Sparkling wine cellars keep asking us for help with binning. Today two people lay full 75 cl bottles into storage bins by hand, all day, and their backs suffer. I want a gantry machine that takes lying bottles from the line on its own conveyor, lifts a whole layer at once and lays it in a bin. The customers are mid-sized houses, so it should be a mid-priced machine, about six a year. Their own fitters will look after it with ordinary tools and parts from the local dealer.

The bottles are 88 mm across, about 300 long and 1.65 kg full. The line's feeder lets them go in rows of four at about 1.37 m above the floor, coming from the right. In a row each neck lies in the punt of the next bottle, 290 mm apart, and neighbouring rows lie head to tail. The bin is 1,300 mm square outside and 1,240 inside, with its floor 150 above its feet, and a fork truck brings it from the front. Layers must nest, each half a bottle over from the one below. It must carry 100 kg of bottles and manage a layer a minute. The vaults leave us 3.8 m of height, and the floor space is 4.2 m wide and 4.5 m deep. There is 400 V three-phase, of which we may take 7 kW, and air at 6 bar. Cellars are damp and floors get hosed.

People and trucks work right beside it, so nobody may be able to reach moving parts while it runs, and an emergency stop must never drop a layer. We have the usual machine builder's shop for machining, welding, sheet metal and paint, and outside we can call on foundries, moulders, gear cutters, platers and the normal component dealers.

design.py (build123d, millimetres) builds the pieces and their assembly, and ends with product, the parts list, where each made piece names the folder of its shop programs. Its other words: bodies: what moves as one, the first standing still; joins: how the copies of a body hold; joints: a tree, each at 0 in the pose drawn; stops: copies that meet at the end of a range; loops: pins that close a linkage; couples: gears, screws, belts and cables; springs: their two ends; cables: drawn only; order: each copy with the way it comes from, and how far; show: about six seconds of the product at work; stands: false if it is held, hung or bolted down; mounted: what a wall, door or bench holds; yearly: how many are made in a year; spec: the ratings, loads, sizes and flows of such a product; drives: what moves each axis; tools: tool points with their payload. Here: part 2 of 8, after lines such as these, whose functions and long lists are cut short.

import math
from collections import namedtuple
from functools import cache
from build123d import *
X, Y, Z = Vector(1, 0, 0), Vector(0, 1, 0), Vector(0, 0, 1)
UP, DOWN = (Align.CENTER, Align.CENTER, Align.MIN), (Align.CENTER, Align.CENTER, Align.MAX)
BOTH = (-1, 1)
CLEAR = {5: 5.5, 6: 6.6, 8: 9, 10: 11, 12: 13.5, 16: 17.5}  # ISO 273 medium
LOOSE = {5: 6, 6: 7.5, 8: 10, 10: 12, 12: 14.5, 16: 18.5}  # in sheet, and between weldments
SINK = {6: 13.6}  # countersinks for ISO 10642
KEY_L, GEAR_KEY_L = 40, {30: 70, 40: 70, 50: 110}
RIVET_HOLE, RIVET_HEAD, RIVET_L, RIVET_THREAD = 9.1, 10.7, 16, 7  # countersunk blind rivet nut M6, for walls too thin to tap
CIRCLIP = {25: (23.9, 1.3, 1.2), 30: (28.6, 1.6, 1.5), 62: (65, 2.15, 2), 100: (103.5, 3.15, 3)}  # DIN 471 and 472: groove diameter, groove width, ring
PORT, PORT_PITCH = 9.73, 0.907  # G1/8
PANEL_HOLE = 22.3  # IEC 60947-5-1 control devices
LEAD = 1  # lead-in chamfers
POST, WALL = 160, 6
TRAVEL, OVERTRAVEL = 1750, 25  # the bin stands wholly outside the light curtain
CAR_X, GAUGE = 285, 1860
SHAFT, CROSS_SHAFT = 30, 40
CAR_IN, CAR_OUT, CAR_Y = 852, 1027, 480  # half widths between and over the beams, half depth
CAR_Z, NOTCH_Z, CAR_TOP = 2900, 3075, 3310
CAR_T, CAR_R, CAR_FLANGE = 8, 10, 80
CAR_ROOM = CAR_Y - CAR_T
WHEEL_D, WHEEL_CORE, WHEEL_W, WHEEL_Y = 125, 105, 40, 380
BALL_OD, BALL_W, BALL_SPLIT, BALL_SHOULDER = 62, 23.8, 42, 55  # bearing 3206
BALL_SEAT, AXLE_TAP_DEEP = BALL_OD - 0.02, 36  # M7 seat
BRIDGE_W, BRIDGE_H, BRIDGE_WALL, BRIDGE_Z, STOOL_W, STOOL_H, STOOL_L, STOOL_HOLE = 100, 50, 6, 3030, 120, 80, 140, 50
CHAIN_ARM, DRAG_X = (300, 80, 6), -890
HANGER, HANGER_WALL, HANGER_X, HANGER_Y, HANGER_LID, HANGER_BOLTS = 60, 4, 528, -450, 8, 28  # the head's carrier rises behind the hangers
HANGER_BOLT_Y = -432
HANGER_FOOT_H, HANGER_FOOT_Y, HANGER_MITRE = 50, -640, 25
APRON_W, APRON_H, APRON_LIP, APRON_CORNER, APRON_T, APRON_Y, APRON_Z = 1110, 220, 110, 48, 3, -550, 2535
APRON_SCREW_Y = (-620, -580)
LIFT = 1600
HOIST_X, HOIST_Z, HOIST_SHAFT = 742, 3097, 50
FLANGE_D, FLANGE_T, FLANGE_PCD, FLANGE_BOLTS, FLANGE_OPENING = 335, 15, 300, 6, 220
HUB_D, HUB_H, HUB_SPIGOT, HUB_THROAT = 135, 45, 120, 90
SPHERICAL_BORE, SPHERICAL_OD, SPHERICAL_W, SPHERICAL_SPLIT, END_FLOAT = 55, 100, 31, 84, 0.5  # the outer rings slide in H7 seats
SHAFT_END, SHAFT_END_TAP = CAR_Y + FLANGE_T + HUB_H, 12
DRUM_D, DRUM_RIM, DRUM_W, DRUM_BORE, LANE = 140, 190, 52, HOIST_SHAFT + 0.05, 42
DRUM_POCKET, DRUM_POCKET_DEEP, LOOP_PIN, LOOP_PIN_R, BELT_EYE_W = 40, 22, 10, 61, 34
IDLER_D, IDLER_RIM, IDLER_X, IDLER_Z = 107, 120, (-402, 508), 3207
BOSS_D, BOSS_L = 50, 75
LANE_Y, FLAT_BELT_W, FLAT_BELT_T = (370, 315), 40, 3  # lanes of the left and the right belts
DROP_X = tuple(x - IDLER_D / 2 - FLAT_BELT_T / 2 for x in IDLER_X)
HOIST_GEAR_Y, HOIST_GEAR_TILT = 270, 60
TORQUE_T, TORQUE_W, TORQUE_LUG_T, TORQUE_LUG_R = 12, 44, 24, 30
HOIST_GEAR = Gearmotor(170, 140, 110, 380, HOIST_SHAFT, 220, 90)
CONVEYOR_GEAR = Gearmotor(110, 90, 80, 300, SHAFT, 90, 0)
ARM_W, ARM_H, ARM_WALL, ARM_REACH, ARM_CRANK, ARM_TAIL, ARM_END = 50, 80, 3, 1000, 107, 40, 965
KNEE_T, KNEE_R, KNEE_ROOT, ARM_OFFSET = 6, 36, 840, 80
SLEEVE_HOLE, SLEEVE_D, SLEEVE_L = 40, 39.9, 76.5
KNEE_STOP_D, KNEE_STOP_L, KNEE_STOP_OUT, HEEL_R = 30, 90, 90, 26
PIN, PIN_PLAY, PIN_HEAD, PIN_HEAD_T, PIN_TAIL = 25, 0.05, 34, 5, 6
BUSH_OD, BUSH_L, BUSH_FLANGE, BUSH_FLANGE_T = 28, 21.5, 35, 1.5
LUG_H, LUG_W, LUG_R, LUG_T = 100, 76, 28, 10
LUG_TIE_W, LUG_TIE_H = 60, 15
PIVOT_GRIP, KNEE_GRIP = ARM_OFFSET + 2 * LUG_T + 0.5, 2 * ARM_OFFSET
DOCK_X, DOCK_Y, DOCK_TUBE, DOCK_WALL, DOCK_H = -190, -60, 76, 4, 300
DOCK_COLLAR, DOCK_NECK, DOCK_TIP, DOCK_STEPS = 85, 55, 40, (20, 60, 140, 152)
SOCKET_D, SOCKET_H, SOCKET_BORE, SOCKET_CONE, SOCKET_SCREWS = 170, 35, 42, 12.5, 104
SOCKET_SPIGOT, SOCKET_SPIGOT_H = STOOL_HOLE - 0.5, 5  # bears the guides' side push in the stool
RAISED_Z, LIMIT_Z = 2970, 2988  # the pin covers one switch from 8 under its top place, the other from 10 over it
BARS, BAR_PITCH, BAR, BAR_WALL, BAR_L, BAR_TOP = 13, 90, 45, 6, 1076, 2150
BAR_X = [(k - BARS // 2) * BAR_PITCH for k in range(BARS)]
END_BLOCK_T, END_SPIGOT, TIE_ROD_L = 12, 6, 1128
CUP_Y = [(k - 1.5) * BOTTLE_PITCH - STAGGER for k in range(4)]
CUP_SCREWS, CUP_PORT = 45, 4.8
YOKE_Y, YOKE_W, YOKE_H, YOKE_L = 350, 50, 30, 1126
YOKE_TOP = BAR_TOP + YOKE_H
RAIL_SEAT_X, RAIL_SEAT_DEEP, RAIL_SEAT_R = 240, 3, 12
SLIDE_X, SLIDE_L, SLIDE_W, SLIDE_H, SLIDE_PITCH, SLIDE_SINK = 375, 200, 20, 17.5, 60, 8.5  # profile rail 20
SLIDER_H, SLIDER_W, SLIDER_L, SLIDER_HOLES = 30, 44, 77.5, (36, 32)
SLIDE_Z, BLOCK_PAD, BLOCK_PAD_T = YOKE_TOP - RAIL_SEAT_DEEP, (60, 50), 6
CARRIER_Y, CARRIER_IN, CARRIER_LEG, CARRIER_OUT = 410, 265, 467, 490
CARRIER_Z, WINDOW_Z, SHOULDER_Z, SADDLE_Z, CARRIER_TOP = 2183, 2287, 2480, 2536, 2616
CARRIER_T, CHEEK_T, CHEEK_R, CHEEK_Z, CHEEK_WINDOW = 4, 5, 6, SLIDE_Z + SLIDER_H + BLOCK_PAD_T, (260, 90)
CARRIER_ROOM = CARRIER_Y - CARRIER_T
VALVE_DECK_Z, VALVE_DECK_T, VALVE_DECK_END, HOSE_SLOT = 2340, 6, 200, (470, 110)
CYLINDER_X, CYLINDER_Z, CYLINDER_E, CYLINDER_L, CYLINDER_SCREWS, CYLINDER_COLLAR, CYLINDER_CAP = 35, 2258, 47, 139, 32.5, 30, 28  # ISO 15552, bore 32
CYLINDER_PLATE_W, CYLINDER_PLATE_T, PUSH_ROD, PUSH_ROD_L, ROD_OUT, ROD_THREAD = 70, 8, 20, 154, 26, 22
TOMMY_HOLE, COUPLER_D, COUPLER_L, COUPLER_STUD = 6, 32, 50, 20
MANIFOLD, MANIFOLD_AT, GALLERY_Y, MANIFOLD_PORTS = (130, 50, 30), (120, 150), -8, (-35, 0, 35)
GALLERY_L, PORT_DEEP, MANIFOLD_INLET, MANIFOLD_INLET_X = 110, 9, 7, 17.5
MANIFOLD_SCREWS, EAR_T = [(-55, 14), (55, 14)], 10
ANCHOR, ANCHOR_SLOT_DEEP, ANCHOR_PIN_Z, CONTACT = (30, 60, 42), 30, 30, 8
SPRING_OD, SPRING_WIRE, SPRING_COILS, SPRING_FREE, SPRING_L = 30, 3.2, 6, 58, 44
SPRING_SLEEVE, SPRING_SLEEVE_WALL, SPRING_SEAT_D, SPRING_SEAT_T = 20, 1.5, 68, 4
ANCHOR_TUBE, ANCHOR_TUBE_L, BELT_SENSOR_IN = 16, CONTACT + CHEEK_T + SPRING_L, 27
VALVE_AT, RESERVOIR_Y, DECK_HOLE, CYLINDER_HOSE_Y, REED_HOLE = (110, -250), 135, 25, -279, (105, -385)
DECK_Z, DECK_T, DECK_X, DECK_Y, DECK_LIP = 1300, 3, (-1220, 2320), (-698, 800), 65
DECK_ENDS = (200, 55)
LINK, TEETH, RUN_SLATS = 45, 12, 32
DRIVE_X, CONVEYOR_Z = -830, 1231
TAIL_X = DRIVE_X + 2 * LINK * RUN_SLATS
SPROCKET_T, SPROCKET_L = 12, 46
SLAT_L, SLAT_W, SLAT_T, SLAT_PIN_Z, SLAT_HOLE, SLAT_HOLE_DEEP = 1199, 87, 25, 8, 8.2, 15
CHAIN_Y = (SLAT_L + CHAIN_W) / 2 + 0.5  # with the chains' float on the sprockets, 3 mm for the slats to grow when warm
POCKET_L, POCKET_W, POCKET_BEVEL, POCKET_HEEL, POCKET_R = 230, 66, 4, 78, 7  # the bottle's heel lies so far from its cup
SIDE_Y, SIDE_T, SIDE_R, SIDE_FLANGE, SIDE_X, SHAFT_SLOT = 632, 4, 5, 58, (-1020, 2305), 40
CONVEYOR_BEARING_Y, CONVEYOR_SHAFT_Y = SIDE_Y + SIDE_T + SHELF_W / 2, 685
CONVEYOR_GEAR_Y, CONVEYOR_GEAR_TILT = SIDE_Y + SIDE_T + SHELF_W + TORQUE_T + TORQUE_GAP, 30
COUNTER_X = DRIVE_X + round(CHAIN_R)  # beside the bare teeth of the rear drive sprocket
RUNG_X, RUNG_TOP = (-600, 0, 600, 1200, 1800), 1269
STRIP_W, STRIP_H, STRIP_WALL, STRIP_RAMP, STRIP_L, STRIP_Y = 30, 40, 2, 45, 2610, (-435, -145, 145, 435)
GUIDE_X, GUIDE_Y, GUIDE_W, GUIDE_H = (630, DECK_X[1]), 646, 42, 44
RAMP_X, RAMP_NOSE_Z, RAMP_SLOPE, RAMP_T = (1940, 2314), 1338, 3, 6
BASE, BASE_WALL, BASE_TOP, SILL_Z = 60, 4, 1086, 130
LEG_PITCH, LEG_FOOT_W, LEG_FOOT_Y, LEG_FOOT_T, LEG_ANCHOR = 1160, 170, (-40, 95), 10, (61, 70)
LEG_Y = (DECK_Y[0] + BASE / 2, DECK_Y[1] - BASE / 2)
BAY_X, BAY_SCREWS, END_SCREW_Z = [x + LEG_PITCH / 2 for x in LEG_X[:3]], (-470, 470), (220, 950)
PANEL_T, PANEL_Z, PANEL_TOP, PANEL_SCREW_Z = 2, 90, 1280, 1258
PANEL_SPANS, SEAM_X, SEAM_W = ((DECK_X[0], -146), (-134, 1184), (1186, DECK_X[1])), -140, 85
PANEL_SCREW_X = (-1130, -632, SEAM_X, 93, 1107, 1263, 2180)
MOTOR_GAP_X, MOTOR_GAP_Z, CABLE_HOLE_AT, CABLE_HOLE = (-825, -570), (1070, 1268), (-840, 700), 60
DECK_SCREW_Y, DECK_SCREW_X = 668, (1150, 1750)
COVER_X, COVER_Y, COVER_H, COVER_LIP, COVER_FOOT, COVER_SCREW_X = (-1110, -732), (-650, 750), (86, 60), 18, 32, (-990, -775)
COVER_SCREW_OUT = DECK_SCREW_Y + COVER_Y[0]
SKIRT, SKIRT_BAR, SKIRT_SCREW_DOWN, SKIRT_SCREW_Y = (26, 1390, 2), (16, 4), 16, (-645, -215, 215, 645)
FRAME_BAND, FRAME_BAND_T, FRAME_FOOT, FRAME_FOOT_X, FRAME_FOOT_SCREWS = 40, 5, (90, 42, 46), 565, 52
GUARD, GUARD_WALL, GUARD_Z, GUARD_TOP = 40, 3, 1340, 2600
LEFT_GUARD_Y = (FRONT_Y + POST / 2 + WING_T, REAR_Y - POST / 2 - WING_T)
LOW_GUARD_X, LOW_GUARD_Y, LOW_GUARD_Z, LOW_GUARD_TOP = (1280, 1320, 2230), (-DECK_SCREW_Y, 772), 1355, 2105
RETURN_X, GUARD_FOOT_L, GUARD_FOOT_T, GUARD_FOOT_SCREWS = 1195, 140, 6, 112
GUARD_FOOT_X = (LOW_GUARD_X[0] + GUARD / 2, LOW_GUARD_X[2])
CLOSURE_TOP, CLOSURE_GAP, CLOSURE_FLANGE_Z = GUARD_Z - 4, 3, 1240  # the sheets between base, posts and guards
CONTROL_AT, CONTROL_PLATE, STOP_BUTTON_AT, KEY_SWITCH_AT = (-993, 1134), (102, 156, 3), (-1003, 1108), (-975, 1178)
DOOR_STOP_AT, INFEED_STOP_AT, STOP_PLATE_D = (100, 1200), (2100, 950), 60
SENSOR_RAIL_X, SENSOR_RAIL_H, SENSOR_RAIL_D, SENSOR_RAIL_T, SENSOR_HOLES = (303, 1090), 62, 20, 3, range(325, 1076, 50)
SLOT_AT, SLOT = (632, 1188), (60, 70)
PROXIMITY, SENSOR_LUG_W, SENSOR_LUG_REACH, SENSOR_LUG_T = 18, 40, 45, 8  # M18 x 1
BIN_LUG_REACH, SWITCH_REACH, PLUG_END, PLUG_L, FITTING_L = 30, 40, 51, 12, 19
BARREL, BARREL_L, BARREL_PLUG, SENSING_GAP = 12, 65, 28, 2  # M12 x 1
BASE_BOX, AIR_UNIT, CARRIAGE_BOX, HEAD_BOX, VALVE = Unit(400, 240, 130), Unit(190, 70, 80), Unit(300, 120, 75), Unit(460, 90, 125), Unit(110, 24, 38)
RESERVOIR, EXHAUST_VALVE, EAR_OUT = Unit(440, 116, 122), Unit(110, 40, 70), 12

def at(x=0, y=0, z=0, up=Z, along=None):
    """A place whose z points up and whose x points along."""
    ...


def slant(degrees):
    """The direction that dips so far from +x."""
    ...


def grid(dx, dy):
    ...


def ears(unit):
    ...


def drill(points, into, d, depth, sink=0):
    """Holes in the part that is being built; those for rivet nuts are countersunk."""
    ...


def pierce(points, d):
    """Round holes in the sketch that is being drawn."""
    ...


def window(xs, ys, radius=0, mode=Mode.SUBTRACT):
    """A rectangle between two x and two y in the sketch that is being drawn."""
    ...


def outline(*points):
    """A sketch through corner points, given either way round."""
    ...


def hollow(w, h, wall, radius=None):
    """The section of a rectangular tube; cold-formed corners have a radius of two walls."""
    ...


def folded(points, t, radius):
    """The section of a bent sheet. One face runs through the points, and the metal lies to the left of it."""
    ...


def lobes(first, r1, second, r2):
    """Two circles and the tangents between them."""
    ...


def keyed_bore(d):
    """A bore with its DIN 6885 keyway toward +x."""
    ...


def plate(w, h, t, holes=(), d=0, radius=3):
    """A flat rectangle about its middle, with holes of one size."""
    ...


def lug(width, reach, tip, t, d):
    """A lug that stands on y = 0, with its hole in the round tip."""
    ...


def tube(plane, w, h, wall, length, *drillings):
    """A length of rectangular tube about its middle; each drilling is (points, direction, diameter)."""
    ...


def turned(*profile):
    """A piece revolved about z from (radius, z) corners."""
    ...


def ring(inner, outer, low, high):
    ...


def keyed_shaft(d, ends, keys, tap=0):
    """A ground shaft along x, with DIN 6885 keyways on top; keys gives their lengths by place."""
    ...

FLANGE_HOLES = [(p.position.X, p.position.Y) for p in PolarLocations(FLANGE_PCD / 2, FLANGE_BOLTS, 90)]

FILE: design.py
@cache
def make_bridge_stool():
    return tube(Plane.XZ, STOOL_W, STOOL_H, BRIDGE_WALL, STOOL_L, ([(0, s * SOCKET_SCREWS / 2, -STOOL_H / 2) for s in BOTH], Z, LOOSE[8]), ([(0, 0, -STOOL_H / 2)], Z, STOOL_HOLE),
                *[([(s * STOOL_W / 2, 0, z - BRIDGE_Z + STOOL_H / 2)], X * -s, BARREL) for s, z in zip(BOTH, (RAISED_Z, LIMIT_Z))])


@cache
def make_drag_chain_arm():
    return plate(*CHAIN_ARM, [(x - CHAIN_ARM[0] / 2 + 50, y) for x, y in grid(60, 44)], CLEAR[6], 6)


@cache
def make_sensor_lug():
    return lug(SENSOR_LUG_W, SENSOR_LUG_REACH, SENSOR_LUG_W / 2, SENSOR_LUG_T, PROXIMITY)


@cache
def make_switch_bracket():  # for a station switch and an overtravel switch
    with BuildPart() as bracket:
        with BuildSketch():
            window((-2 * OVERTRAVEL, 2 * OVERTRAVEL), (0, SWITCH_REACH + SENSOR_LUG_W / 2), 3, Mode.ADD)
            pierce([(s * OVERTRAVEL, SWITCH_REACH) for s in BOTH], PROXIMITY)
        extrude(amount=SENSOR_LUG_T)
    return bracket.part


def axle_grooves(seats):
    """Where the circlip grooves begin, on both sides of each bearing."""
    return [z for seat in seats for z in (seat - BALL_W / 2 - CIRCLIP[SHAFT][1], seat + BALL_W / 2)]


def axle(ends, seats):
    groove_d, groove_w, _ = CIRCLIP[SHAFT]
    with BuildPart() as part:
        with Locations((0, 0, ends[0])):
            Cylinder(SHAFT / 2, ends[1] - ends[0], align=UP)
        chamfer(part.edges().filter_by(GeomType.CIRCLE), LEAD)
        with BuildSketch(Plane.XZ):
            for z in axle_grooves(seats):
                window((groove_d / 2, SHAFT), (z, z + groove_w), mode=Mode.ADD)
        revolve(axis=Axis.Z, mode=Mode.SUBTRACT)
        drill([(0, 0, ends[0])], Z, 16, AXLE_TAP_DEEP)
        drill([(0, 0, ends[1])], -Z, 16, AXLE_TAP_DEEP)
    return part.part


WHEEL_AXLE_ENDS, IDLER_AXLE_ENDS = (CAR_IN - GAUGE / 2, CAR_OUT - CAR_T - GAUGE / 2), (BOSS_L - CAR_ROOM, CAR_ROOM - BOSS_L)


@cache
def make_axle_boss():
    return ring(CLEAR[16], BOSS_D, 0, BOSS_L)


@cache
def make_wheel_axle():
    return axle(WHEEL_AXLE_ENDS, [0])


@cache
def make_left_idler_axle():
    return axle(IDLER_AXLE_ENDS, [s * LANE_Y[0] for s in BOTH])


@cache
def make_right_idler_axle():
    return axle(IDLER_AXLE_ENDS, [s * LANE_Y[1] for s in BOTH])


def sheave(rim, width, tread=0):
    """A wheel with the seat of a 3206 bearing between a shoulder and a circlip groove."""
    groove_d, groove_w, _ = CIRCLIP[BALL_OD]
    with BuildPart() as part:
        Cylinder(rim / 2, width)
        Hole(BALL_SHOULDER / 2)
        drill([(0, 0, width / 2)], -Z, BALL_SEAT, (width + BALL_W) / 2)
        faces = part.faces().sort_by(Axis.Z)
        chamfer(faces[-1].edges() + faces[0].outer_wire().edges(), LEAD)
        with BuildSketch(Plane.XZ):
            window((BALL_SHOULDER / 2, groove_d / 2), (BALL_W / 2, BALL_W / 2 + groove_w), mode=Mode.ADD)
            if tread:
                window((tread / 2, rim), (-LANE / 2, LANE / 2), mode=Mode.ADD)
        revolve(axis=Axis.Z, mode=Mode.SUBTRACT)
    return part.part


@cache
def make_wheel():
    return sheave(WHEEL_CORE, WHEEL_W)


@cache
def make_idler():
    return sheave(IDLER_RIM, DRUM_W, IDLER_D)


HANGER_L = CAR_Z - HANGER_LID - APRON_Z - HANGER_FOOT_H


@cache
def make_hanger():
    return tube(Plane.XY, HANGER, HANGER, HANGER_WALL, HANGER_L)


@cache
def make_hanger_top_plate():
    return plate(HANGER, HANGER, HANGER_LID, [(s * HANGER_BOLTS / 2, HANGER_BOLT_Y - HANGER_Y) for s in BOTH], 8, 2 * HANGER_WALL)


HANGER_FOOT_L = HANGER_Y + HANGER / 2 - HANGER_FOOT_Y


@cache
def make_hanger_foot():
    with BuildPart() as foot:
        extrude(Plane.ZX.offset(-HANGER) * hollow(HANGER_FOOT_H, HANGER, HANGER_WALL), HANGER_FOOT_L + HANGER)
        split(bisect_by=Plane((0, 0, 0), z_dir=Y.rotate(Axis.X, -HANGER_MITRE)))
        drill([(0, y - HANGER_FOOT_Y, -HANGER_FOOT_H / 2) for y in APRON_SCREW_Y], Z, RIVET_HOLE, HANGER_WALL)
    return foot.part


@cache
def make_apron():
    half = APRON_W / 2
    with BuildPart() as apron:
        extrude(Plane.YZ * folded([(0, -APRON_H), (0, 0), (-APRON_LIP, 0)], APRON_T, 4), half, both=True)
        for s in BOTH:
            corner = outline((s * half, APRON_CORNER - APRON_H), (s * half, -APRON_H), (s * (half - APRON_CORNER), -APRON_H))
            extrude(Plane.XZ * corner, APRON_T, both=True, mode=Mode.SUBTRACT)
        drill([(s * HANGER_X, y - APRON_Y, 0) for s in BOTH for y in APRON_SCREW_Y], -Z, LOOSE[6], APRON_T)
    return apron.part


@cache
def make_bin_sensor_lug():
    return lug(SENSOR_LUG_W, BIN_LUG_REACH, SENSOR_LUG_W / 2, SENSOR_LUG_T, PROXIMITY)


# ======== Hoist

@cache
def make_bearing_flange():
    with BuildPart() as flange:
        with BuildSketch():
            Circle(FLANGE_D / 2)
            pierce([(0, 0)], HUB_SPIGOT + 0.5)
            pierce(FLANGE_HOLES, CLEAR[12])
        extrude(amount=FLANGE_T)
    return flange.part


HUB_OUTSIDE = [(HUB_SPIGOT / 2 - LEAD, 5 - FLANGE_T), (HUB_SPIGOT / 2, 5 - FLANGE_T + LEAD), (HUB_SPIGOT / 2, 0), (HUB_D / 2, 0), (HUB_D / 2, HUB_H - 3), (HUB_D / 2 - 3, HUB_H)]
HUB_INSIDE = [(SPHERICAL_OD / 2 + LEAD, HUB_H), (SPHERICAL_OD / 2, HUB_H - LEAD), (SPHERICAL_OD / 2, 0), (HUB_THROAT / 2, 0), (HUB_THROAT / 2, 5 - FLANGE_T)]
HUB_GROOVE = (SPHERICAL_W + END_FLOAT, SPHERICAL_W + END_FLOAT + CIRCLIP[SPHERICAL_OD][1])


@cache
def make_bearing_hub():  # the seat is bored to H7 after the hub is welded into its flange
    with BuildPart() as hub:
        with BuildSketch(Plane.XZ):
            add(outline(*HUB_OUTSIDE, *HUB_INSIDE))
            window((0, CIRCLIP[SPHERICAL_OD][0] / 2), HUB_GROOVE)
        revolve(axis=Axis.Z)
    return hub.part


DRUM_Y = sorted(s * y for s in BOTH for y in LANE_Y)
HOIST_KEY_Y = HOIST_GEAR_Y - HOIST_GEAR.width / 2
HOIST_KEYS = {**dict.fromkeys(DRUM_Y, KEY_L), HOIST_KEY_Y: GEAR_KEY_L[HOIST_SHAFT]}


@cache
def make_hoist_shaft():
    return keyed_shaft(HOIST_SHAFT, (-SHAFT_END, SHAFT_END), HOIST_KEYS, SHAFT_END_TAP)


@cache
def make_drum():  # the belt's sewn eye lies in the pocket, on the pin
    with BuildPart() as drum:
        Cylinder(DRUM_RIM / 2, DRUM_W)
        Hole(DRUM_BORE / 2)
        chamfer(drum.edges().filter_by(GeomType.CIRCLE), LEAD)
        with BuildSketch(Plane.XZ):
            window((DRUM_D / 2, DRUM_RIM), (-LANE / 2, LANE / 2), mode=Mode.ADD)
        revolve(axis=Axis.Z, mode=Mode.SUBTRACT)
        extrude(keyed_bore(HOIST_SHAFT), DRUM_W, both=True, mode=Mode.SUBTRACT)
        floor = DRUM_D / 2 - DRUM_POCKET_DEEP
        point = DRUM_POCKET / 2 / math.tan(math.radians(59))
        revolve(outline((floor - point, 0), (floor, DRUM_POCKET / 2), (DRUM_RIM, DRUM_POCKET / 2), (DRUM_RIM, 0)), Axis.X, mode=Mode.SUBTRACT)
        drill([(floor, 0, 0)], -X, 8, floor - HOIST_SHAFT / 2)
        drill([(LOOP_PIN_R, 0, DRUM_W / 2)], -Z, LOOP_PIN, DRUM_W)
    return drum.part


HOIST_GEAR_AT = at(HOIST_X, HOIST_GEAR_Y, HOIST_Z, -Y, slant(HOIST_GEAR_TILT))
HOIST_LUG = (HOIST_GEAR_AT * Pos(0, HOIST_GEAR.lug)).position


@cache
def make_hoist_torque_arm():
    return lug(240, round(CAR_X + CAR_IN - CAR_T - HOIST_LUG.X, 2), TORQUE_W / 2, TORQUE_T, 12)


# ======== Folding guides and dock

@cache
def make_guide_arm():
    with BuildPart() as arm:
        extrude(Plane.YZ.offset(-ARM_TAIL) * hollow(ARM_W, ARM_H, ARM_WALL), ARM_END + ARM_TAIL)
        drill([(0, -ARM_W / 2, 0)], Y, SLEEVE_HOLE, ARM_W)
    return arm.part


KNEE, KNEE_FLAT = Vector(ARM_REACH, -ARM_CRANK), ARM_H / 2 - 3 * ARM_WALL
KNEE_TOP = Vector(ARM_END - KNEE_FLAT, 0)


def knee_stop():
    """Where the pin stands that the lower arm's knee plate meets when the head has run past its lowest place."""
    opening = 2 * math.degrees(math.asin((ARM_CRANK + (LIFT + OVERTRAVEL) / 2) / KNEE.length) - math.asin(ARM_CRANK / KNEE.length))
    crank = Vector(KNEE_TOP.X - KNEE.X, -ARM_CRANK)
    edge = crank.normalized().rotate(Axis.Z, opening - math.degrees(math.asin((KNEE_R - KNEE_FLAT) / crank.length)))
    return KNEE + edge * KNEE_STOP_OUT + Z.cross(edge) * (KNEE_R + KNEE_STOP_D / 2)


def knee_plate(heel):
    with BuildPart() as knee:
        with BuildSketch():
            add(lobes(KNEE_TOP, KNEE_FLAT, KNEE, KNEE_R))
            add(outline((KNEE_ROOT, KNEE_FLAT), (KNEE_ROOT, -KNEE_FLAT), (KNEE.X - KNEE_R / 2, KNEE.Y), (KNEE_TOP.X, KNEE_FLAT)))
            if heel:
                add(lobes(KNEE, KNEE_R, knee_stop(), HEEL_R))
                add(lobes(KNEE_TOP, KNEE_FLAT, knee_stop(), HEEL_R))
                add(outline(*[(p.X, p.Y) for p in (KNEE, KNEE_TOP, knee_stop())]))
                pierce([knee_stop()], KNEE_STOP_D + 0.1)
            pierce([KNEE], SLEEVE_HOLE)
        extrude(amount=KNEE_T)
    return knee.part


@cache
def make_knee_plate():
    return knee_plate(False)


@cache
def make_knee_stop_plate():
    return knee_plate(True)


@cache
def make_knee_stop():
    with BuildPart() as stop:
        Cylinder(KNEE_STOP_D / 2, KNEE_STOP_L, align=UP)
    return stop.part


SLEEVE_OUTSIDE = [(SLEEVE_D / 2 - LEAD, -SLEEVE_L / 2), (SLEEVE_D / 2, LEAD - SLEEVE_L / 2), (SLEEVE_D / 2, SLEEVE_L / 2 - LEAD), (SLEEVE_D / 2 - LEAD, SLEEVE_L / 2)]
SLEEVE_INSIDE = [(BUSH_OD / 2 + 0.5, SLEEVE_L / 2), (BUSH_OD / 2, SLEEVE_L / 2 - 0.5), (BUSH_OD / 2, 0.5 - SLEEVE_L / 2), (BUSH_OD / 2 + 0.5, -SLEEVE_L / 2)]


@cache
def make_pivot_sleeve():
    return turned(*SLEEVE_OUTSIDE, *SLEEVE_INSIDE)


@cache
def make_pivot_lug():
    return lug(LUG_W, LUG_H, LUG_R, LUG_T, PIN)


@cache
def make_lug_tie():  # joins the feet of two pivot lugs into a fork that doesn't twist
    with BuildPart() as tie:
        Box(LUG_TIE_W, ARM_OFFSET, LUG_TIE_H)
    return tie.part


def pin_outside(grip):
    r, end = (PIN - PIN_PLAY) / 2, grip + PIN_TAIL
    return [(PIN_HEAD / 2 - LEAD, -PIN_HEAD_T), (PIN_HEAD / 2, LEAD - PIN_HEAD_T), (PIN_HEAD / 2, 0), (r, 0), (r, end - LEAD), (r - LEAD, end)]


def headed_pin(grip):
    groove_d, groove_w, _ = CIRCLIP[PIN]
    with BuildPart() as pin:
        revolve(Plane.XZ * outline((0, -PIN_HEAD_T), *pin_outside(grip), (0, grip + PIN_TAIL)), Axis.Z)
        with BuildSketch(Plane.XZ):
            window((groove_d / 2, PIN), (grip, grip + groove_w), mode=Mode.ADD)
        revolve(axis=Axis.Z, mode=Mode.SUBTRACT)
    return pin.part


@cache
def make_pivot_pin():
    return headed_pin(PIVOT_GRIP)


@cache
def make_knee_pin():
    return headed_pin(KNEE_GRIP)


@cache
def make_dock_tube():
    return ring(DOCK_TUBE - 2 * DOCK_WALL, DOCK_TUBE, 0, DOCK_H)


DOCK_SPIGOT = DOCK_TUBE / 2 - DOCK_WALL - 0.3
DOCK_OUTSIDE = [(DOCK_SPIGOT - LEAD, -12), (DOCK_SPIGOT, LEAD - 12), (DOCK_SPIGOT, 0), (DOCK_COLLAR / 2, 0), (DOCK_COLLAR / 2, DOCK_STEPS[0] - 3), (DOCK_COLLAR / 2 - 3, DOCK_STEPS[0]),
                (DOCK_NECK / 2, DOCK_STEPS[0]), (DOCK_NECK / 2, DOCK_STEPS[1]), (DOCK_TIP / 2, DOCK_STEPS[1] + (DOCK_NECK - DOCK_TIP) / 2), (DOCK_TIP / 2, DOCK_STEPS[2]), (DOCK_TIP / 2 - 8, DOCK_STEPS[3])]


@cache
def make_dock_pin():
    return turned((0, DOCK_OUTSIDE[0][1]), *DOCK_OUTSIDE, (0, DOCK_STEPS[3]))


SOCKET_OUTSIDE = [(SOCKET_SPIGOT / 2 - LEAD, -SOCKET_SPIGOT_H), (SOCKET_SPIGOT / 2, LEAD - SOCKET_SPIGOT_H), (SOCKET_SPIGOT / 2, 0),
                  (SOCKET_D / 2 - LEAD, 0), (SOCKET_D / 2, LEAD), (SOCKET_D / 2, SOCKET_H - 18), (SOCKET_D / 2 - 22, SOCKET_H)]
SOCKET_INSIDE = [(SOCKET_BORE / 2 + SOCKET_CONE, SOCKET_H), (SOCKET_BORE / 2, SOCKET_H - SOCKET_CONE), (SOCKET_BORE / 2, -SOCKET_SPIGOT_H)]


@cache
def make_dock_socket():
    with BuildPart() as socket:
        revolve(Plane.XZ * outline(*SOCKET_OUTSIDE, *SOCKET_INSIDE), Axis.Z)
        drill([(0, s * SOCKET_SCREWS / 2, 0) for s in BOTH], Z, CLEAR[8], SOCKET_H)
    return socket.part


# ======== Head

@cache
def make_carrier_plate():
    half = [(CARRIER_IN, WINDOW_Z), (CARRIER_IN, CARRIER_Z), (CARRIER_LEG, CARRIER_Z), (CARRIER_LEG, SHOULDER_Z - 40), (CARRIER_OUT, SHOULDER_Z),
            (CARRIER_OUT, CARRIER_TOP), (CARRIER_IN, CARRIER_TOP), (CARRIER_IN, SADDLE_Z)]
    with BuildPart() as carrier:
        with BuildSketch() as face:
            add(outline(*[(x, z - CARRIER_Z) for x, z in half], *[(-x, z - CARRIER_Z) for x, z in half[::-1]]))
            fillet(face.vertices(), 4)
        extrude(amount=CARRIER_T)
    return carrier.part


def carrier_channel(anchor_x, anchor_y):
    high = CARRIER_TOP - CHEEK_Z
    with BuildPart() as channel:
        section = folded([(CARRIER_OUT, high), (CARRIER_IN, high), (CARRIER_IN, 0), (CARRIER_LEG, 0)], CHEEK_T, CHEEK_R)
        extrude(Plane.XZ * section, CARRIER_ROOM, both=True)
        with BuildSketch(Plane.YZ.offset(CARRIER_IN)):
            with Locations(*[(s * CARRIER_ROOM / 2, high / 2) for s in BOTH]):
                SlotOverall(*CHEEK_WINDOW)
        extrude(amount=CHEEK_T, mode=Mode.SUBTRACT)
        drill([(anchor_x, s * anchor_y, high) for s in BOTH], -Z, ANCHOR_TUBE + 0.5, CHEEK_T)
        drill([(anchor_x - BELT_SENSOR_IN, s * anchor_y, high) for s in BOTH], -Z, BARREL, CHEEK_T)
        drill([(SLIDE_X + x, s * YOKE_Y + y, 0) for s in BOTH for x, y in grid(*SLIDER_HOLES)], Z, LOOSE[5], CHEEK_T)
    return channel.part


@cache
def make_left_carrier_channel():
    return carrier_channel(-DROP_X[0], LANE_Y[0])


@cache
def make_right_carrier_channel():
    return carrier_channel(DROP_X[1], LANE_Y[1])


@cache
def make_rail_block_pad():  # the four are milled to one plane after welding
    return plate(*BLOCK_PAD, BLOCK_PAD_T, grid(*SLIDER_HOLES), LOOSE[5], 0)


@cache
def make_carrier_tube():
    return tube(Plane.YZ, BRIDGE_W, BRIDGE_H, BRIDGE_WALL, 2 * CARRIER_IN, ([(0, 0, -BRIDGE_H / 2)], Z, 5), ([(DOCK_X, 0, BRIDGE_H / 2)], -Z, 5))


@cache
def make_box_tube():
    return tube(Plane.YZ, BRIDGE_W, BRIDGE_H, WALL, 2 * CARRIER_IN, ([(x, 0, BRIDGE_H / 2) for x in ears(HEAD_BOX)], -Z, 6))


CYLINDER_PORTS = (-CYLINDER_CAP / 2, CYLINDER_CAP / 2 - CYLINDER_L)
DECK_HOLES = [(CYLINDER_X - z, CYLINDER_HOSE_Y) for z in CYLINDER_PORTS] + [REED_HOLE]
MANIFOLDS = [at(i * MANIFOLD_AT[0], j * MANIFOLD_AT[1], VALVE_DECK_Z + VALVE_DECK_T, Z, X * j) for i in BOTH for j in BOTH]


@cache
def make_valve_deck():
    taps = [(m * Pos(x, y)).position for m in MANIFOLDS for x, y in MANIFOLD_SCREWS]
    with BuildPart() as deck:
        with BuildSketch():
            window((-CARRIER_IN, CARRIER_IN), (-CARRIER_ROOM, VALVE_DECK_END), 5, Mode.ADD)
            RectangleRounded(*HOSE_SLOT, 20, mode=Mode.SUBTRACT)
            pierce([(p.X, p.Y) for p in taps] + [(e, RESERVOIR_Y) for e in ears(RESERVOIR)], 6)
            pierce([(s * VALVE_AT[0] + e, VALVE_AT[1]) for s, valve in zip(BOTH, (EXHAUST_VALVE, VALVE)) for e in ears(valve)], 6)
            pierce(DECK_HOLES, DECK_HOLE)
        extrude(amount=VALVE_DECK_T)
    return deck.part


@cache
def make_cylinder_plate():  # ISO 15552 front face, bore 32
    with BuildPart() as holder:
        with BuildSketch():
            window((-CYLINDER_PLATE_W / 2, CYLINDER_PLATE_W / 2), (-CYLINDER_PLATE_W / 2, VALVE_DECK_Z - CYLINDER_Z), 3, Mode.ADD)
            pierce([(0, 0)], CYLINDER_COLLAR + 0.5)
            pierce(grid(CYLINDER_SCREWS, CYLINDER_SCREWS), CLEAR[6])
        extrude(amount=CYLINDER_PLATE_T)
    return holder.part


@cache
def make_push_rod():
    with BuildPart() as rod:
        Cylinder(PUSH_ROD / 2, PUSH_ROD_L, align=UP)
        drill([(0, 0, 0)], Z, 10, ROD_THREAD + 6)
        drill([(0, 0, PUSH_ROD_L)], -Z, 10, ROD_THREAD + 6)
        drill([(0, PUSH_ROD / 2, PUSH_ROD_L / 2)], -Y, TOMMY_HOLE, PUSH_ROD)  # for a bar to tighten it
    return rod.part


@cache
def make_push_lug():
    return lug(YOKE_W - 6, CYLINDER_Z - YOKE_TOP, 18, LUG_T, LOOSE[10])


def yoke_height(x):
    return YOKE_H - RAIL_SEAT_DEEP * (abs(x) > RAIL_SEAT_X)


@cache
def make_yoke():  # the rails' seats and their datum edge are milled after welding
    with BuildPart() as yoke:
        Box(YOKE_L, YOKE_W, YOKE_H, align=UP)
        with BuildSketch(Plane.XY.offset(YOKE_H)):
            for s in BOTH:
                window((s * RAIL_SEAT_X, s * YOKE_L), (-YOKE_W, SLIDE_W / 2), RAIL_SEAT_R, Mode.ADD)
        extrude(amount=-RAIL_SEAT_DEEP, mode=Mode.SUBTRACT)
        drill([(x, 0, yoke_height(x)) for x in BAR_X], -Z, CLEAR[6], YOKE_H, SINK[6])
        drill([(s * SLIDE_X + k * SLIDE_PITCH, 0, yoke_height(SLIDE_X)) for s in BOTH for k in (-1, 0, 1)], -Z, 5, 14)
    return yoke.part


@cache
def make_cup_bar():
    """A square tube that is its own vacuum gallery."""
    with BuildPart() as bar:
        extrude(Plane.XZ * hollow(BAR, BAR, BAR_WALL, 0), BAR_L / 2, both=True)
        drill([(0, y, -BAR / 2) for y in CUP_Y], Z, CUP_PORT, BAR_WALL)
        drill([(0, y + s * CUP_SCREWS / 2, -BAR / 2) for y in CUP_Y for s in BOTH], Z, 5, BAR_WALL)
        drill([(0, s * YOKE_Y, BAR / 2) for s in BOTH], -Z, 6, BAR_WALL)
        drill([(0, 0, BAR / 2)], -Z, PORT, BAR_WALL)
    return bar.part


END_SPIGOT_W, END_SPIGOT_R = BAR - 2 * BAR_WALL - 0.4, 3


@cache
def make_end_block():  # shuts the gallery; it, its washer and its nut are bedded in flange sealant
    with BuildPart() as block:
        Box(BAR, BAR, END_BLOCK_T, align=DOWN)
        with BuildSketch():
            RectangleRounded(END_SPIGOT_W, END_SPIGOT_W, END_SPIGOT_R)
        extrude(amount=END_SPIGOT)
        chamfer(block.edges().group_by(Axis.Z)[-1], 0.5)
        Hole(CLEAR[12] / 2)
    return block.part


@cache
def make_manifold():  # G1/8 ports
    long, wide, high = MANIFOLD
    with BuildPart() as manifold:
        Box(long, wide, high, align=UP)
        drill([(long / 2, GALLERY_Y, high / 2)], -X, 8.8, GALLERY_L)
        drill([(long / 2, GALLERY_Y, high / 2)], -X, PORT, PORT_DEEP)
        drill([(x, -wide / 2, high / 2) for x in MANIFOLD_PORTS], Y, 8.8, wide / 2 + GALLERY_Y)
        drill([(x, -wide / 2, high / 2) for x in MANIFOLD_PORTS], Y, PORT, PORT_DEEP)
        drill([(MANIFOLD_INLET_X, GALLERY_Y, high)], -Z, MANIFOLD_INLET, high / 2)  # from the ejector
        drill([(x, y, high) for x, y in MANIFOLD_SCREWS], -Z, CLEAR[6], high)
    return manifold.part


@cache
def make_belt_anchor():  # a clevis for the belt's sewn loop; the head of the levelling screw bears on its floor
    with BuildPart() as anchor:
        Box(*ANCHOR, align=UP)
        with Locations((0, 0, ANCHOR[2])):
            Box(ANCHOR[0], LANE, ANCHOR_SLOT_DEEP, align=DOWN, mode=Mode.SUBTRACT)
        drill([(0, -ANCHOR[1] / 2, ANCHOR_PIN_Z)], Y, LOOP_PIN, ANCHOR[1])
        drill([(0, 0, 0)], Z, 12, ANCHOR[2] - ANCHOR_SLOT_DEEP)
    return anchor.part


@cache
def make_anchor_tube():  # slides in the carrier, and is clamped on the levelling screw between two nuts
    return ring(ANCHOR_TUBE - 2 * SPRING_SLEEVE_WALL, ANCHOR_TUBE, 0, ANCHOR_TUBE_L)


@cache
def make_spring_seat():  # also the belt sensor's flag: 2 from its face while the belt is taut, 10 when it is slack
    return ring(CLEAR[12], SPRING_SEAT_D, -SPRING_SEAT_T, 0)


@cache
def make_spring_sleeve():  # carries the hanging head past the spring
    return ring(SPRING_SLEEVE - 2 * SPRING_SLEEVE_WALL, SPRING_SLEEVE, 0, SPRING_L)


@cache
def make_contact_spring():  # draws the anchor down when its belt goes slack
    return ring(SPRING_OD - 2 * SPRING_WIRE, SPRING_OD, 0, SPRING_L)


# ======== Base, conveyor and deck

LEG_L, LEG_MID = BASE_TOP - BASE - LEG_FOOT_T, (BASE_TOP - BASE + LEG_FOOT_T) / 2
BEARER_L, BEARER_MID = LEG_Y[1] - LEG_Y[0] - BASE, sum(LEG_Y) / 2


@cache
def make_leg():
    return tube(Plane.XY, BASE, BASE, BASE_WALL, LEG_L, ([(BASE / 2, 0, z - LEG_MID) for z in END_SCREW_Z], -X, RIVET_HOLE))


@cache
def make_leg_foot():  # the anchors stand inboard of the sills
    with BuildPart() as foot:
        with BuildSketch():
            window((-LEG_FOOT_W / 2, LEG_FOOT_W / 2), LEG_FOOT_Y, 10, Mode.ADD)
            pierce([(s * LEG_ANCHOR[0], LEG_ANCHOR[1]) for s in BOTH], LOOSE[12])
        extrude(amount=LEG_FOOT_T)
    return foot.part


@cache
def make_base_tube():
    return tube(Plane.YZ, BASE, BASE, BASE_WALL, DECK_X[1] - DECK_X[0], ([(x - sum(DECK_X) / 2, 0, BASE / 2) for x in RUNG_X[::2]], -Z, RIVET_HOLE))


@cache
def make_sill():
    return tube(Plane.YZ, BASE, BASE, BASE_WALL, LEG_PITCH - BASE, ([(x, BASE / 2, 0) for x in BAY_SCREWS], -Y, RIVET_HOLE))


@cache
def make_bearer():
    return tube(Plane.XZ, BASE, BASE, BASE_WALL, BEARER_L, ([(0, DECK_SCREW_Y - BEARER_MID, BASE / 2)], -Z, RIVET_HOLE))


FRAME_SCREW_X = [i * FRAME_FOOT_X + j * FRAME_FOOT_SCREWS / 2 for i in BOTH for j in BOTH]
GUARD_SCREW_X = [x + s * GUARD_FOOT_SCREWS / 2 for x in GUARD_FOOT_X for s in BOTH]
FLANGE_NUTS = {-1: [*DECK_SCREW_X, *FRAME_SCREW_X, *GUARD_SCREW_X, *COVER_SCREW_X], 1: [*DECK_SCREW_X, *FRAME_SCREW_X]}


def conveyor_side(out):
    """A channel whose flanges point out along y; the shafts slide in through its end slots."""
    high, axis = DECK_Z - DECK_T - BASE_TOP, CONVEYOR_Z - BASE_TOP
    section = [(out * SIDE_FLANGE, high), (0, high), (0, 0), (out * SIDE_FLANGE, 0)][::out]
    line = out * (DECK_SCREW_Y - SIDE_Y)
    with BuildPart() as side:
        extrude(Plane.YZ.offset(SIDE_X[0]) * folded(section, SIDE_T, SIDE_R), SIDE_X[1] - SIDE_X[0])
        with BuildSketch(Plane.XZ):
            SlotCenterPoint((SIDE_X[0], axis), (DRIVE_X + 10, axis), SHAFT_SLOT)
            SlotCenterPoint((SIDE_X[1], axis), (TAIL_X - 10, axis), SHAFT_SLOT)
        extrude(amount=SIDE_T, both=True, mode=Mode.SUBTRACT)
        drill([(x, line, high) for x in FLANGE_NUTS[out]], -Z, RIVET_HOLE, SIDE_T)
        drill([(x, line, 0) for x in RUNG_X[::2]], Z, LOOSE[6], SIDE_T)
        if out > 0:
            drill([(COUNTER_X, 0, axis)], Y, BARREL, SIDE_T)
    return side.part


@cache
def make_front_conveyor_side():
    return conveyor_side(-1)


@cache
def make_rear_conveyor_side():
    return conveyor_side(1)


@cache
def make_rung():
    return tube(Plane.XZ, GUARD, GUARD, GUARD_WALL, 2 * SIDE_Y, ([(0, 0, -GUARD / 2)], Z, 4))


@cache
def make_wear_strip():  # a stainless runner with a ramp at each end
    with BuildPart() as strip:
        extrude(Plane.YZ * hollow(STRIP_W, STRIP_H, STRIP_WALL), STRIP_L / 2 + STRIP_H, both=True)
        for s in BOTH:
            split(bisect_by=Plane((s * STRIP_L / 2, 0, 0), z_dir=(X * -s).rotate(Axis.Y, -s * STRIP_RAMP)))
    return strip.part


SPROCKET_KEYS = {s * (CHAIN_Y + SPROCKET_T / 2 - SPROCKET_L / 2): KEY_L for s in BOTH}
DRIVE_KEY_Y = CONVEYOR_GEAR_Y + CONVEYOR_GEAR.width / 2
DRIVE_KEYS = {**SPROCKET_KEYS, DRIVE_KEY_Y: GEAR_KEY_L[SHAFT]}


@cache
def make_conveyor_shaft():
    return keyed_shaft(SHAFT, (-CONVEYOR_SHAFT_Y, CONVEYOR_GEAR_Y + CONVEYOR_GEAR.width), DRIVE_KEYS)


@cache
def make_tail_shaft():
    return keyed_shaft(SHAFT, (-CONVEYOR_SHAFT_Y, CONVEYOR_SHAFT_Y), SPROCKET_KEYS)


CONVEYOR_GEAR_AT = at(DRIVE_X, CONVEYOR_GEAR_Y, CONVEYOR_Z, Y, slant(CONVEYOR_GEAR_TILT))
CONVEYOR_LUG = (CONVEYOR_GEAR_AT * Pos(0, CONVEYOR_GEAR.lug)).position
CONVEYOR_ARM_REACH = 38


@cache
def make_conveyor_torque_arm():
    return lug(90, CONVEYOR_ARM_REACH, TORQUE_W / 2, TORQUE_T, 12)


def pocket(stock=0):
    """About the middle of its cup: square at the bottle's heel and round at its shoulder, so that the body rests on both long edges."""
    heel, tip, half = stock - POCKET_HEEL, POCKET_L - POCKET_HEEL - stock, POCKET_W / 2 - stock
    with BuildSketch(mode=Mode.PRIVATE) as sketch:
        window((heel, tip - half), (-half, half), mode=Mode.ADD)
        if stock < POCKET_R:
            fillet(sketch.vertices().group_by(Axis.X)[0], POCKET_R - stock)
        with Locations((tip - half, 0)):
            Circle(half)
    return sketch.sketch


@cache
def make_slat():  # every other one is turned end for end, which staggers the pockets
    opening = pocket()
    with BuildPart() as slat:
        with BuildSketch():
            Rectangle(SLAT_L, SLAT_W)
            with Locations(*[(x, 0) for x in CUP_Y]):
                add(opening, mode=Mode.SUBTRACT)
        extrude(amount=SLAT_T)
        chamfer([e for rim in slat.faces().sort_by(Axis.Z)[-1].inner_wires() for e in rim.edges()], POCKET_BEVEL)
        for s in BOTH:  # for the chains' extended pins
            drill([(s * SLAT_L / 2, k * LINK / 2, SLAT_PIN_Z) for k in BOTH], X * -s, SLAT_HOLE, SLAT_HOLE_DEEP)
    return slat.part


REAR_SCREW_X = [x + s for x in BAY_X for s in BAY_SCREWS]


@cache
def make_front_deck():
    with BuildPart() as deck:
        extrude(Plane.YZ.offset(DECK_X[0]) * folded([(-SIDE_Y, 0), (DECK_Y[0], 0), (DECK_Y[0], -DECK_LIP)], DECK_T, 4), DECK_X[1] - DECK_X[0])
        drill([(x, -DECK_SCREW_Y, 0) for x in FLANGE_NUTS[-1]], -Z, LOOSE[6], DECK_T)
        drill([(x, DECK_Y[0], PANEL_SCREW_Z - DECK_Z) for x in (*PANEL_SCREW_X, SENSOR_HOLES[0], SENSOR_HOLES[-1])], Y, RIVET_HOLE, DECK_T)
    return deck.part


@cache
def make_rear_deck():
    with BuildPart() as deck:
        extrude(Plane.YZ.offset(DECK_X[0]) * folded([(DECK_Y[1], -DECK_LIP), (DECK_Y[1], 0), (SIDE_Y, 0)], DECK_T, 4), DECK_X[1] - DECK_X[0])
        with BuildSketch(Plane.XZ.offset(-DECK_Y[1])):
            window(MOTOR_GAP_X, [z - DECK_Z for z in MOTOR_GAP_Z], 10, Mode.ADD)
        extrude(amount=DECK_T, mode=Mode.SUBTRACT)
        drill([(x, DECK_SCREW_Y, 0) for x in FLANGE_NUTS[1]], -Z, LOOSE[6], DECK_T)
        drill([(x, LOW_GUARD_Y[1], 0) for x in GUARD_SCREW_X] + [(x, COVER_Y[1] + COVER_SCREW_OUT, 0) for x in COVER_SCREW_X], -Z, RIVET_HOLE, DECK_T)
        drill([(x, DECK_Y[1], PANEL_SCREW_Z - DECK_Z) for x in REAR_SCREW_X], -Y, RIVET_HOLE, DECK_T)
    return deck.part


@cache
def make_left_deck_end():
    return plate(DECK_ENDS[0], 2 * SIDE_Y, DECK_T, radius=0)


@cache
def make_right_deck_end():
    return plate(DECK_ENDS[1], 2 * SIDE_Y, DECK_T, radius=0)

@cache
def make_side_guide():
    with BuildPart() as guide:
        extrude(Plane.YZ * folded([(0, 0), (0, GUIDE_H), (-GUIDE_W, GUIDE_H)], DECK_T, 4), (GUIDE_X[1] - GUIDE_X[0]) / 2, both=True)
    return guide.part


@cache
def make_infeed_ramp():  # files of bottles from the line roll down it into the pockets; it also covers the slats where they close up
    nose = RAMP_NOSE_Z + RAMP_T - DECK_Z
    crest = nose + (RAMP_X[1] - RAMP_X[0]) * math.tan(math.radians(RAMP_SLOPE))
    with BuildPart() as ramp:
        extrude(Plane.XZ * folded([(RAMP_X[1], 0), (RAMP_X[1], crest), (RAMP_X[0], nose)], RAMP_T, 2 * RAMP_T), GUIDE_Y - GUIDE_W, both=True)
    return ramp.part


def panel_face(span, upper, lower):
    with BuildSketch(mode=Mode.PRIVATE) as face:
        window(span, (PANEL_Z, PANEL_TOP), 2, Mode.ADD)
        pierce([(x, z) for xs, z in ((upper, PANEL_SCREW_Z), (lower, SILL_Z)) for x in xs if span[0] < x < span[1]], LOOSE[6])
    return face.sketch


@cache
def make_left_panel():
    with BuildPart() as panel:
        with BuildSketch():
            add(panel_face(PANEL_SPANS[0], PANEL_SCREW_X, REAR_SCREW_X))
            pierce([STOP_BUTTON_AT, KEY_SWITCH_AT], PANEL_HOLE)
        extrude(amount=PANEL_T)
    return panel.part


@cache
def make_middle_panel():
    with BuildPart() as panel:
        with BuildSketch():
            add(panel_face(PANEL_SPANS[1], (*PANEL_SCREW_X, SENSOR_HOLES[0], SENSOR_HOLES[-1]), REAR_SCREW_X))
            with Locations(SLOT_AT):
                RectangleRounded(*SLOT, 8, mode=Mode.SUBTRACT)
        extrude(amount=PANEL_T)
    return panel.part


@cache
def make_right_panel():
    with BuildPart() as panel:
        with BuildSketch():
            add(panel_face(PANEL_SPANS[2], PANEL_SCREW_X, REAR_SCREW_X))
            pierce([INFEED_STOP_AT], PANEL_HOLE)
        extrude(amount=PANEL_T)
    return panel.part


@cache
def make_seam_strip():
    with BuildPart() as strip:
        extrude(panel_face((-SEAM_W / 2, SEAM_W / 2), [0], [0]), PANEL_T)
    return strip.part


BAY_SPAN = (1 - LEG_PITCH / 2, LEG_PITCH / 2 - 1)


@cache
def make_rear_panel():
    with BuildPart() as panel:
        extrude(panel_face(BAY_SPAN, BAY_SCREWS, BAY_SCREWS), PANEL_T)
    return panel.part


@cache
def make_drive_panel():
    with BuildPart() as panel:
        with BuildSketch():
            add(panel_face(BAY_SPAN, BAY_SCREWS, BAY_SCREWS))
            window([x - BAY_X[0] for x in MOTOR_GAP_X], (MOTOR_GAP_Z[0], DECK_Z), 10)
            pierce([(CABLE_HOLE_AT[0] - BAY_X[0], CABLE_HOLE_AT[1])], CABLE_HOLE)
        extrude(amount=PANEL_T)
    return panel.part


def end_panel(span, top, *buttons):
    with BuildPart() as panel:
        with BuildSketch():
            window(span, (PANEL_Z, top), 2, Mode.ADD)
            pierce([(y, z) for y in LEG_Y for z in END_SCREW_Z], LOOSE[6])
            if buttons:
                pierce(buttons, PANEL_HOLE)
        extrude(amount=PANEL_T)
    return panel.part


@cache
def make_end_panel():
    return end_panel(DECK_Y, DECK_Z)


@cache
def make_left_end_panel():  # fills the whole opening under the left guard
    return end_panel([y - s * CLOSURE_GAP for s, y in zip(BOTH, LEFT_GUARD_Y)], CLOSURE_TOP, DOOR_STOP_AT)


COVER_SECTION = [(COVER_X[1] - COVER_X[0] + COVER_LIP, COVER_H[1] - COVER_LIP), (COVER_X[1] - COVER_X[0], COVER_H[1]), (0, COVER_H[0]), (0, 0)]
COVER_LIP_AT = at(COVER_SECTION[1][0], 0, COVER_H[1], slant(-45), slant(45)) * Pos(SKIRT_SCREW_DOWN, 0)


@cache
def make_sloping_cover():
    with BuildPart() as cover:
        extrude(Plane.XZ * folded(COVER_SECTION, PANEL_T, 4), (COVER_Y[1] - COVER_Y[0]) / 2 - PANEL_T, both=True)
        drill([(COVER_LIP_AT * Pos(0, y)).position for y in SKIRT_SCREW_Y], -slant(-45), CLEAR[6], PANEL_T)
    return cover.part


@cache
def make_cover_skirt():
    return plate(*SKIRT, [(0, y) for y in SKIRT_SCREW_Y], CLEAR[6], 0)


@cache
def make_skirt_bar():
    return plate(SKIRT_BAR[0], SKIRT[1], SKIRT_BAR[1], [(0, y) for y in SKIRT_SCREW_Y], 6, 0)


def cover_end(out):
    """An end wall of the sloping cover; its foot points out along y."""
    wide = COVER_SECTION[0][0] + 10
    with BuildPart() as end:
        extrude(Plane.YZ * folded([(-out * PANEL_T, COVER_H[0]), (-out * PANEL_T, 0), (out * COVER_FOOT, 0)][::out], PANEL_T, PANEL_T), wide)
        scrap = outline((wide, 14), *COVER_SECTION[:3], (0, COVER_H[0] + 1), (wide, COVER_H[0] + 1))
        extrude(Plane.XZ * scrap, PANEL_T, both=True, mode=Mode.SUBTRACT)
        drill([(x - COVER_X[0], out * COVER_SCREW_OUT, 0) for x in COVER_SCREW_X], Z, LOOSE[6], PANEL_T)
    return end.part


@cache
def make_front_cover_end():
    return cover_end(-1)


@cache
def make_rear_cover_end():
    return cover_end(1)
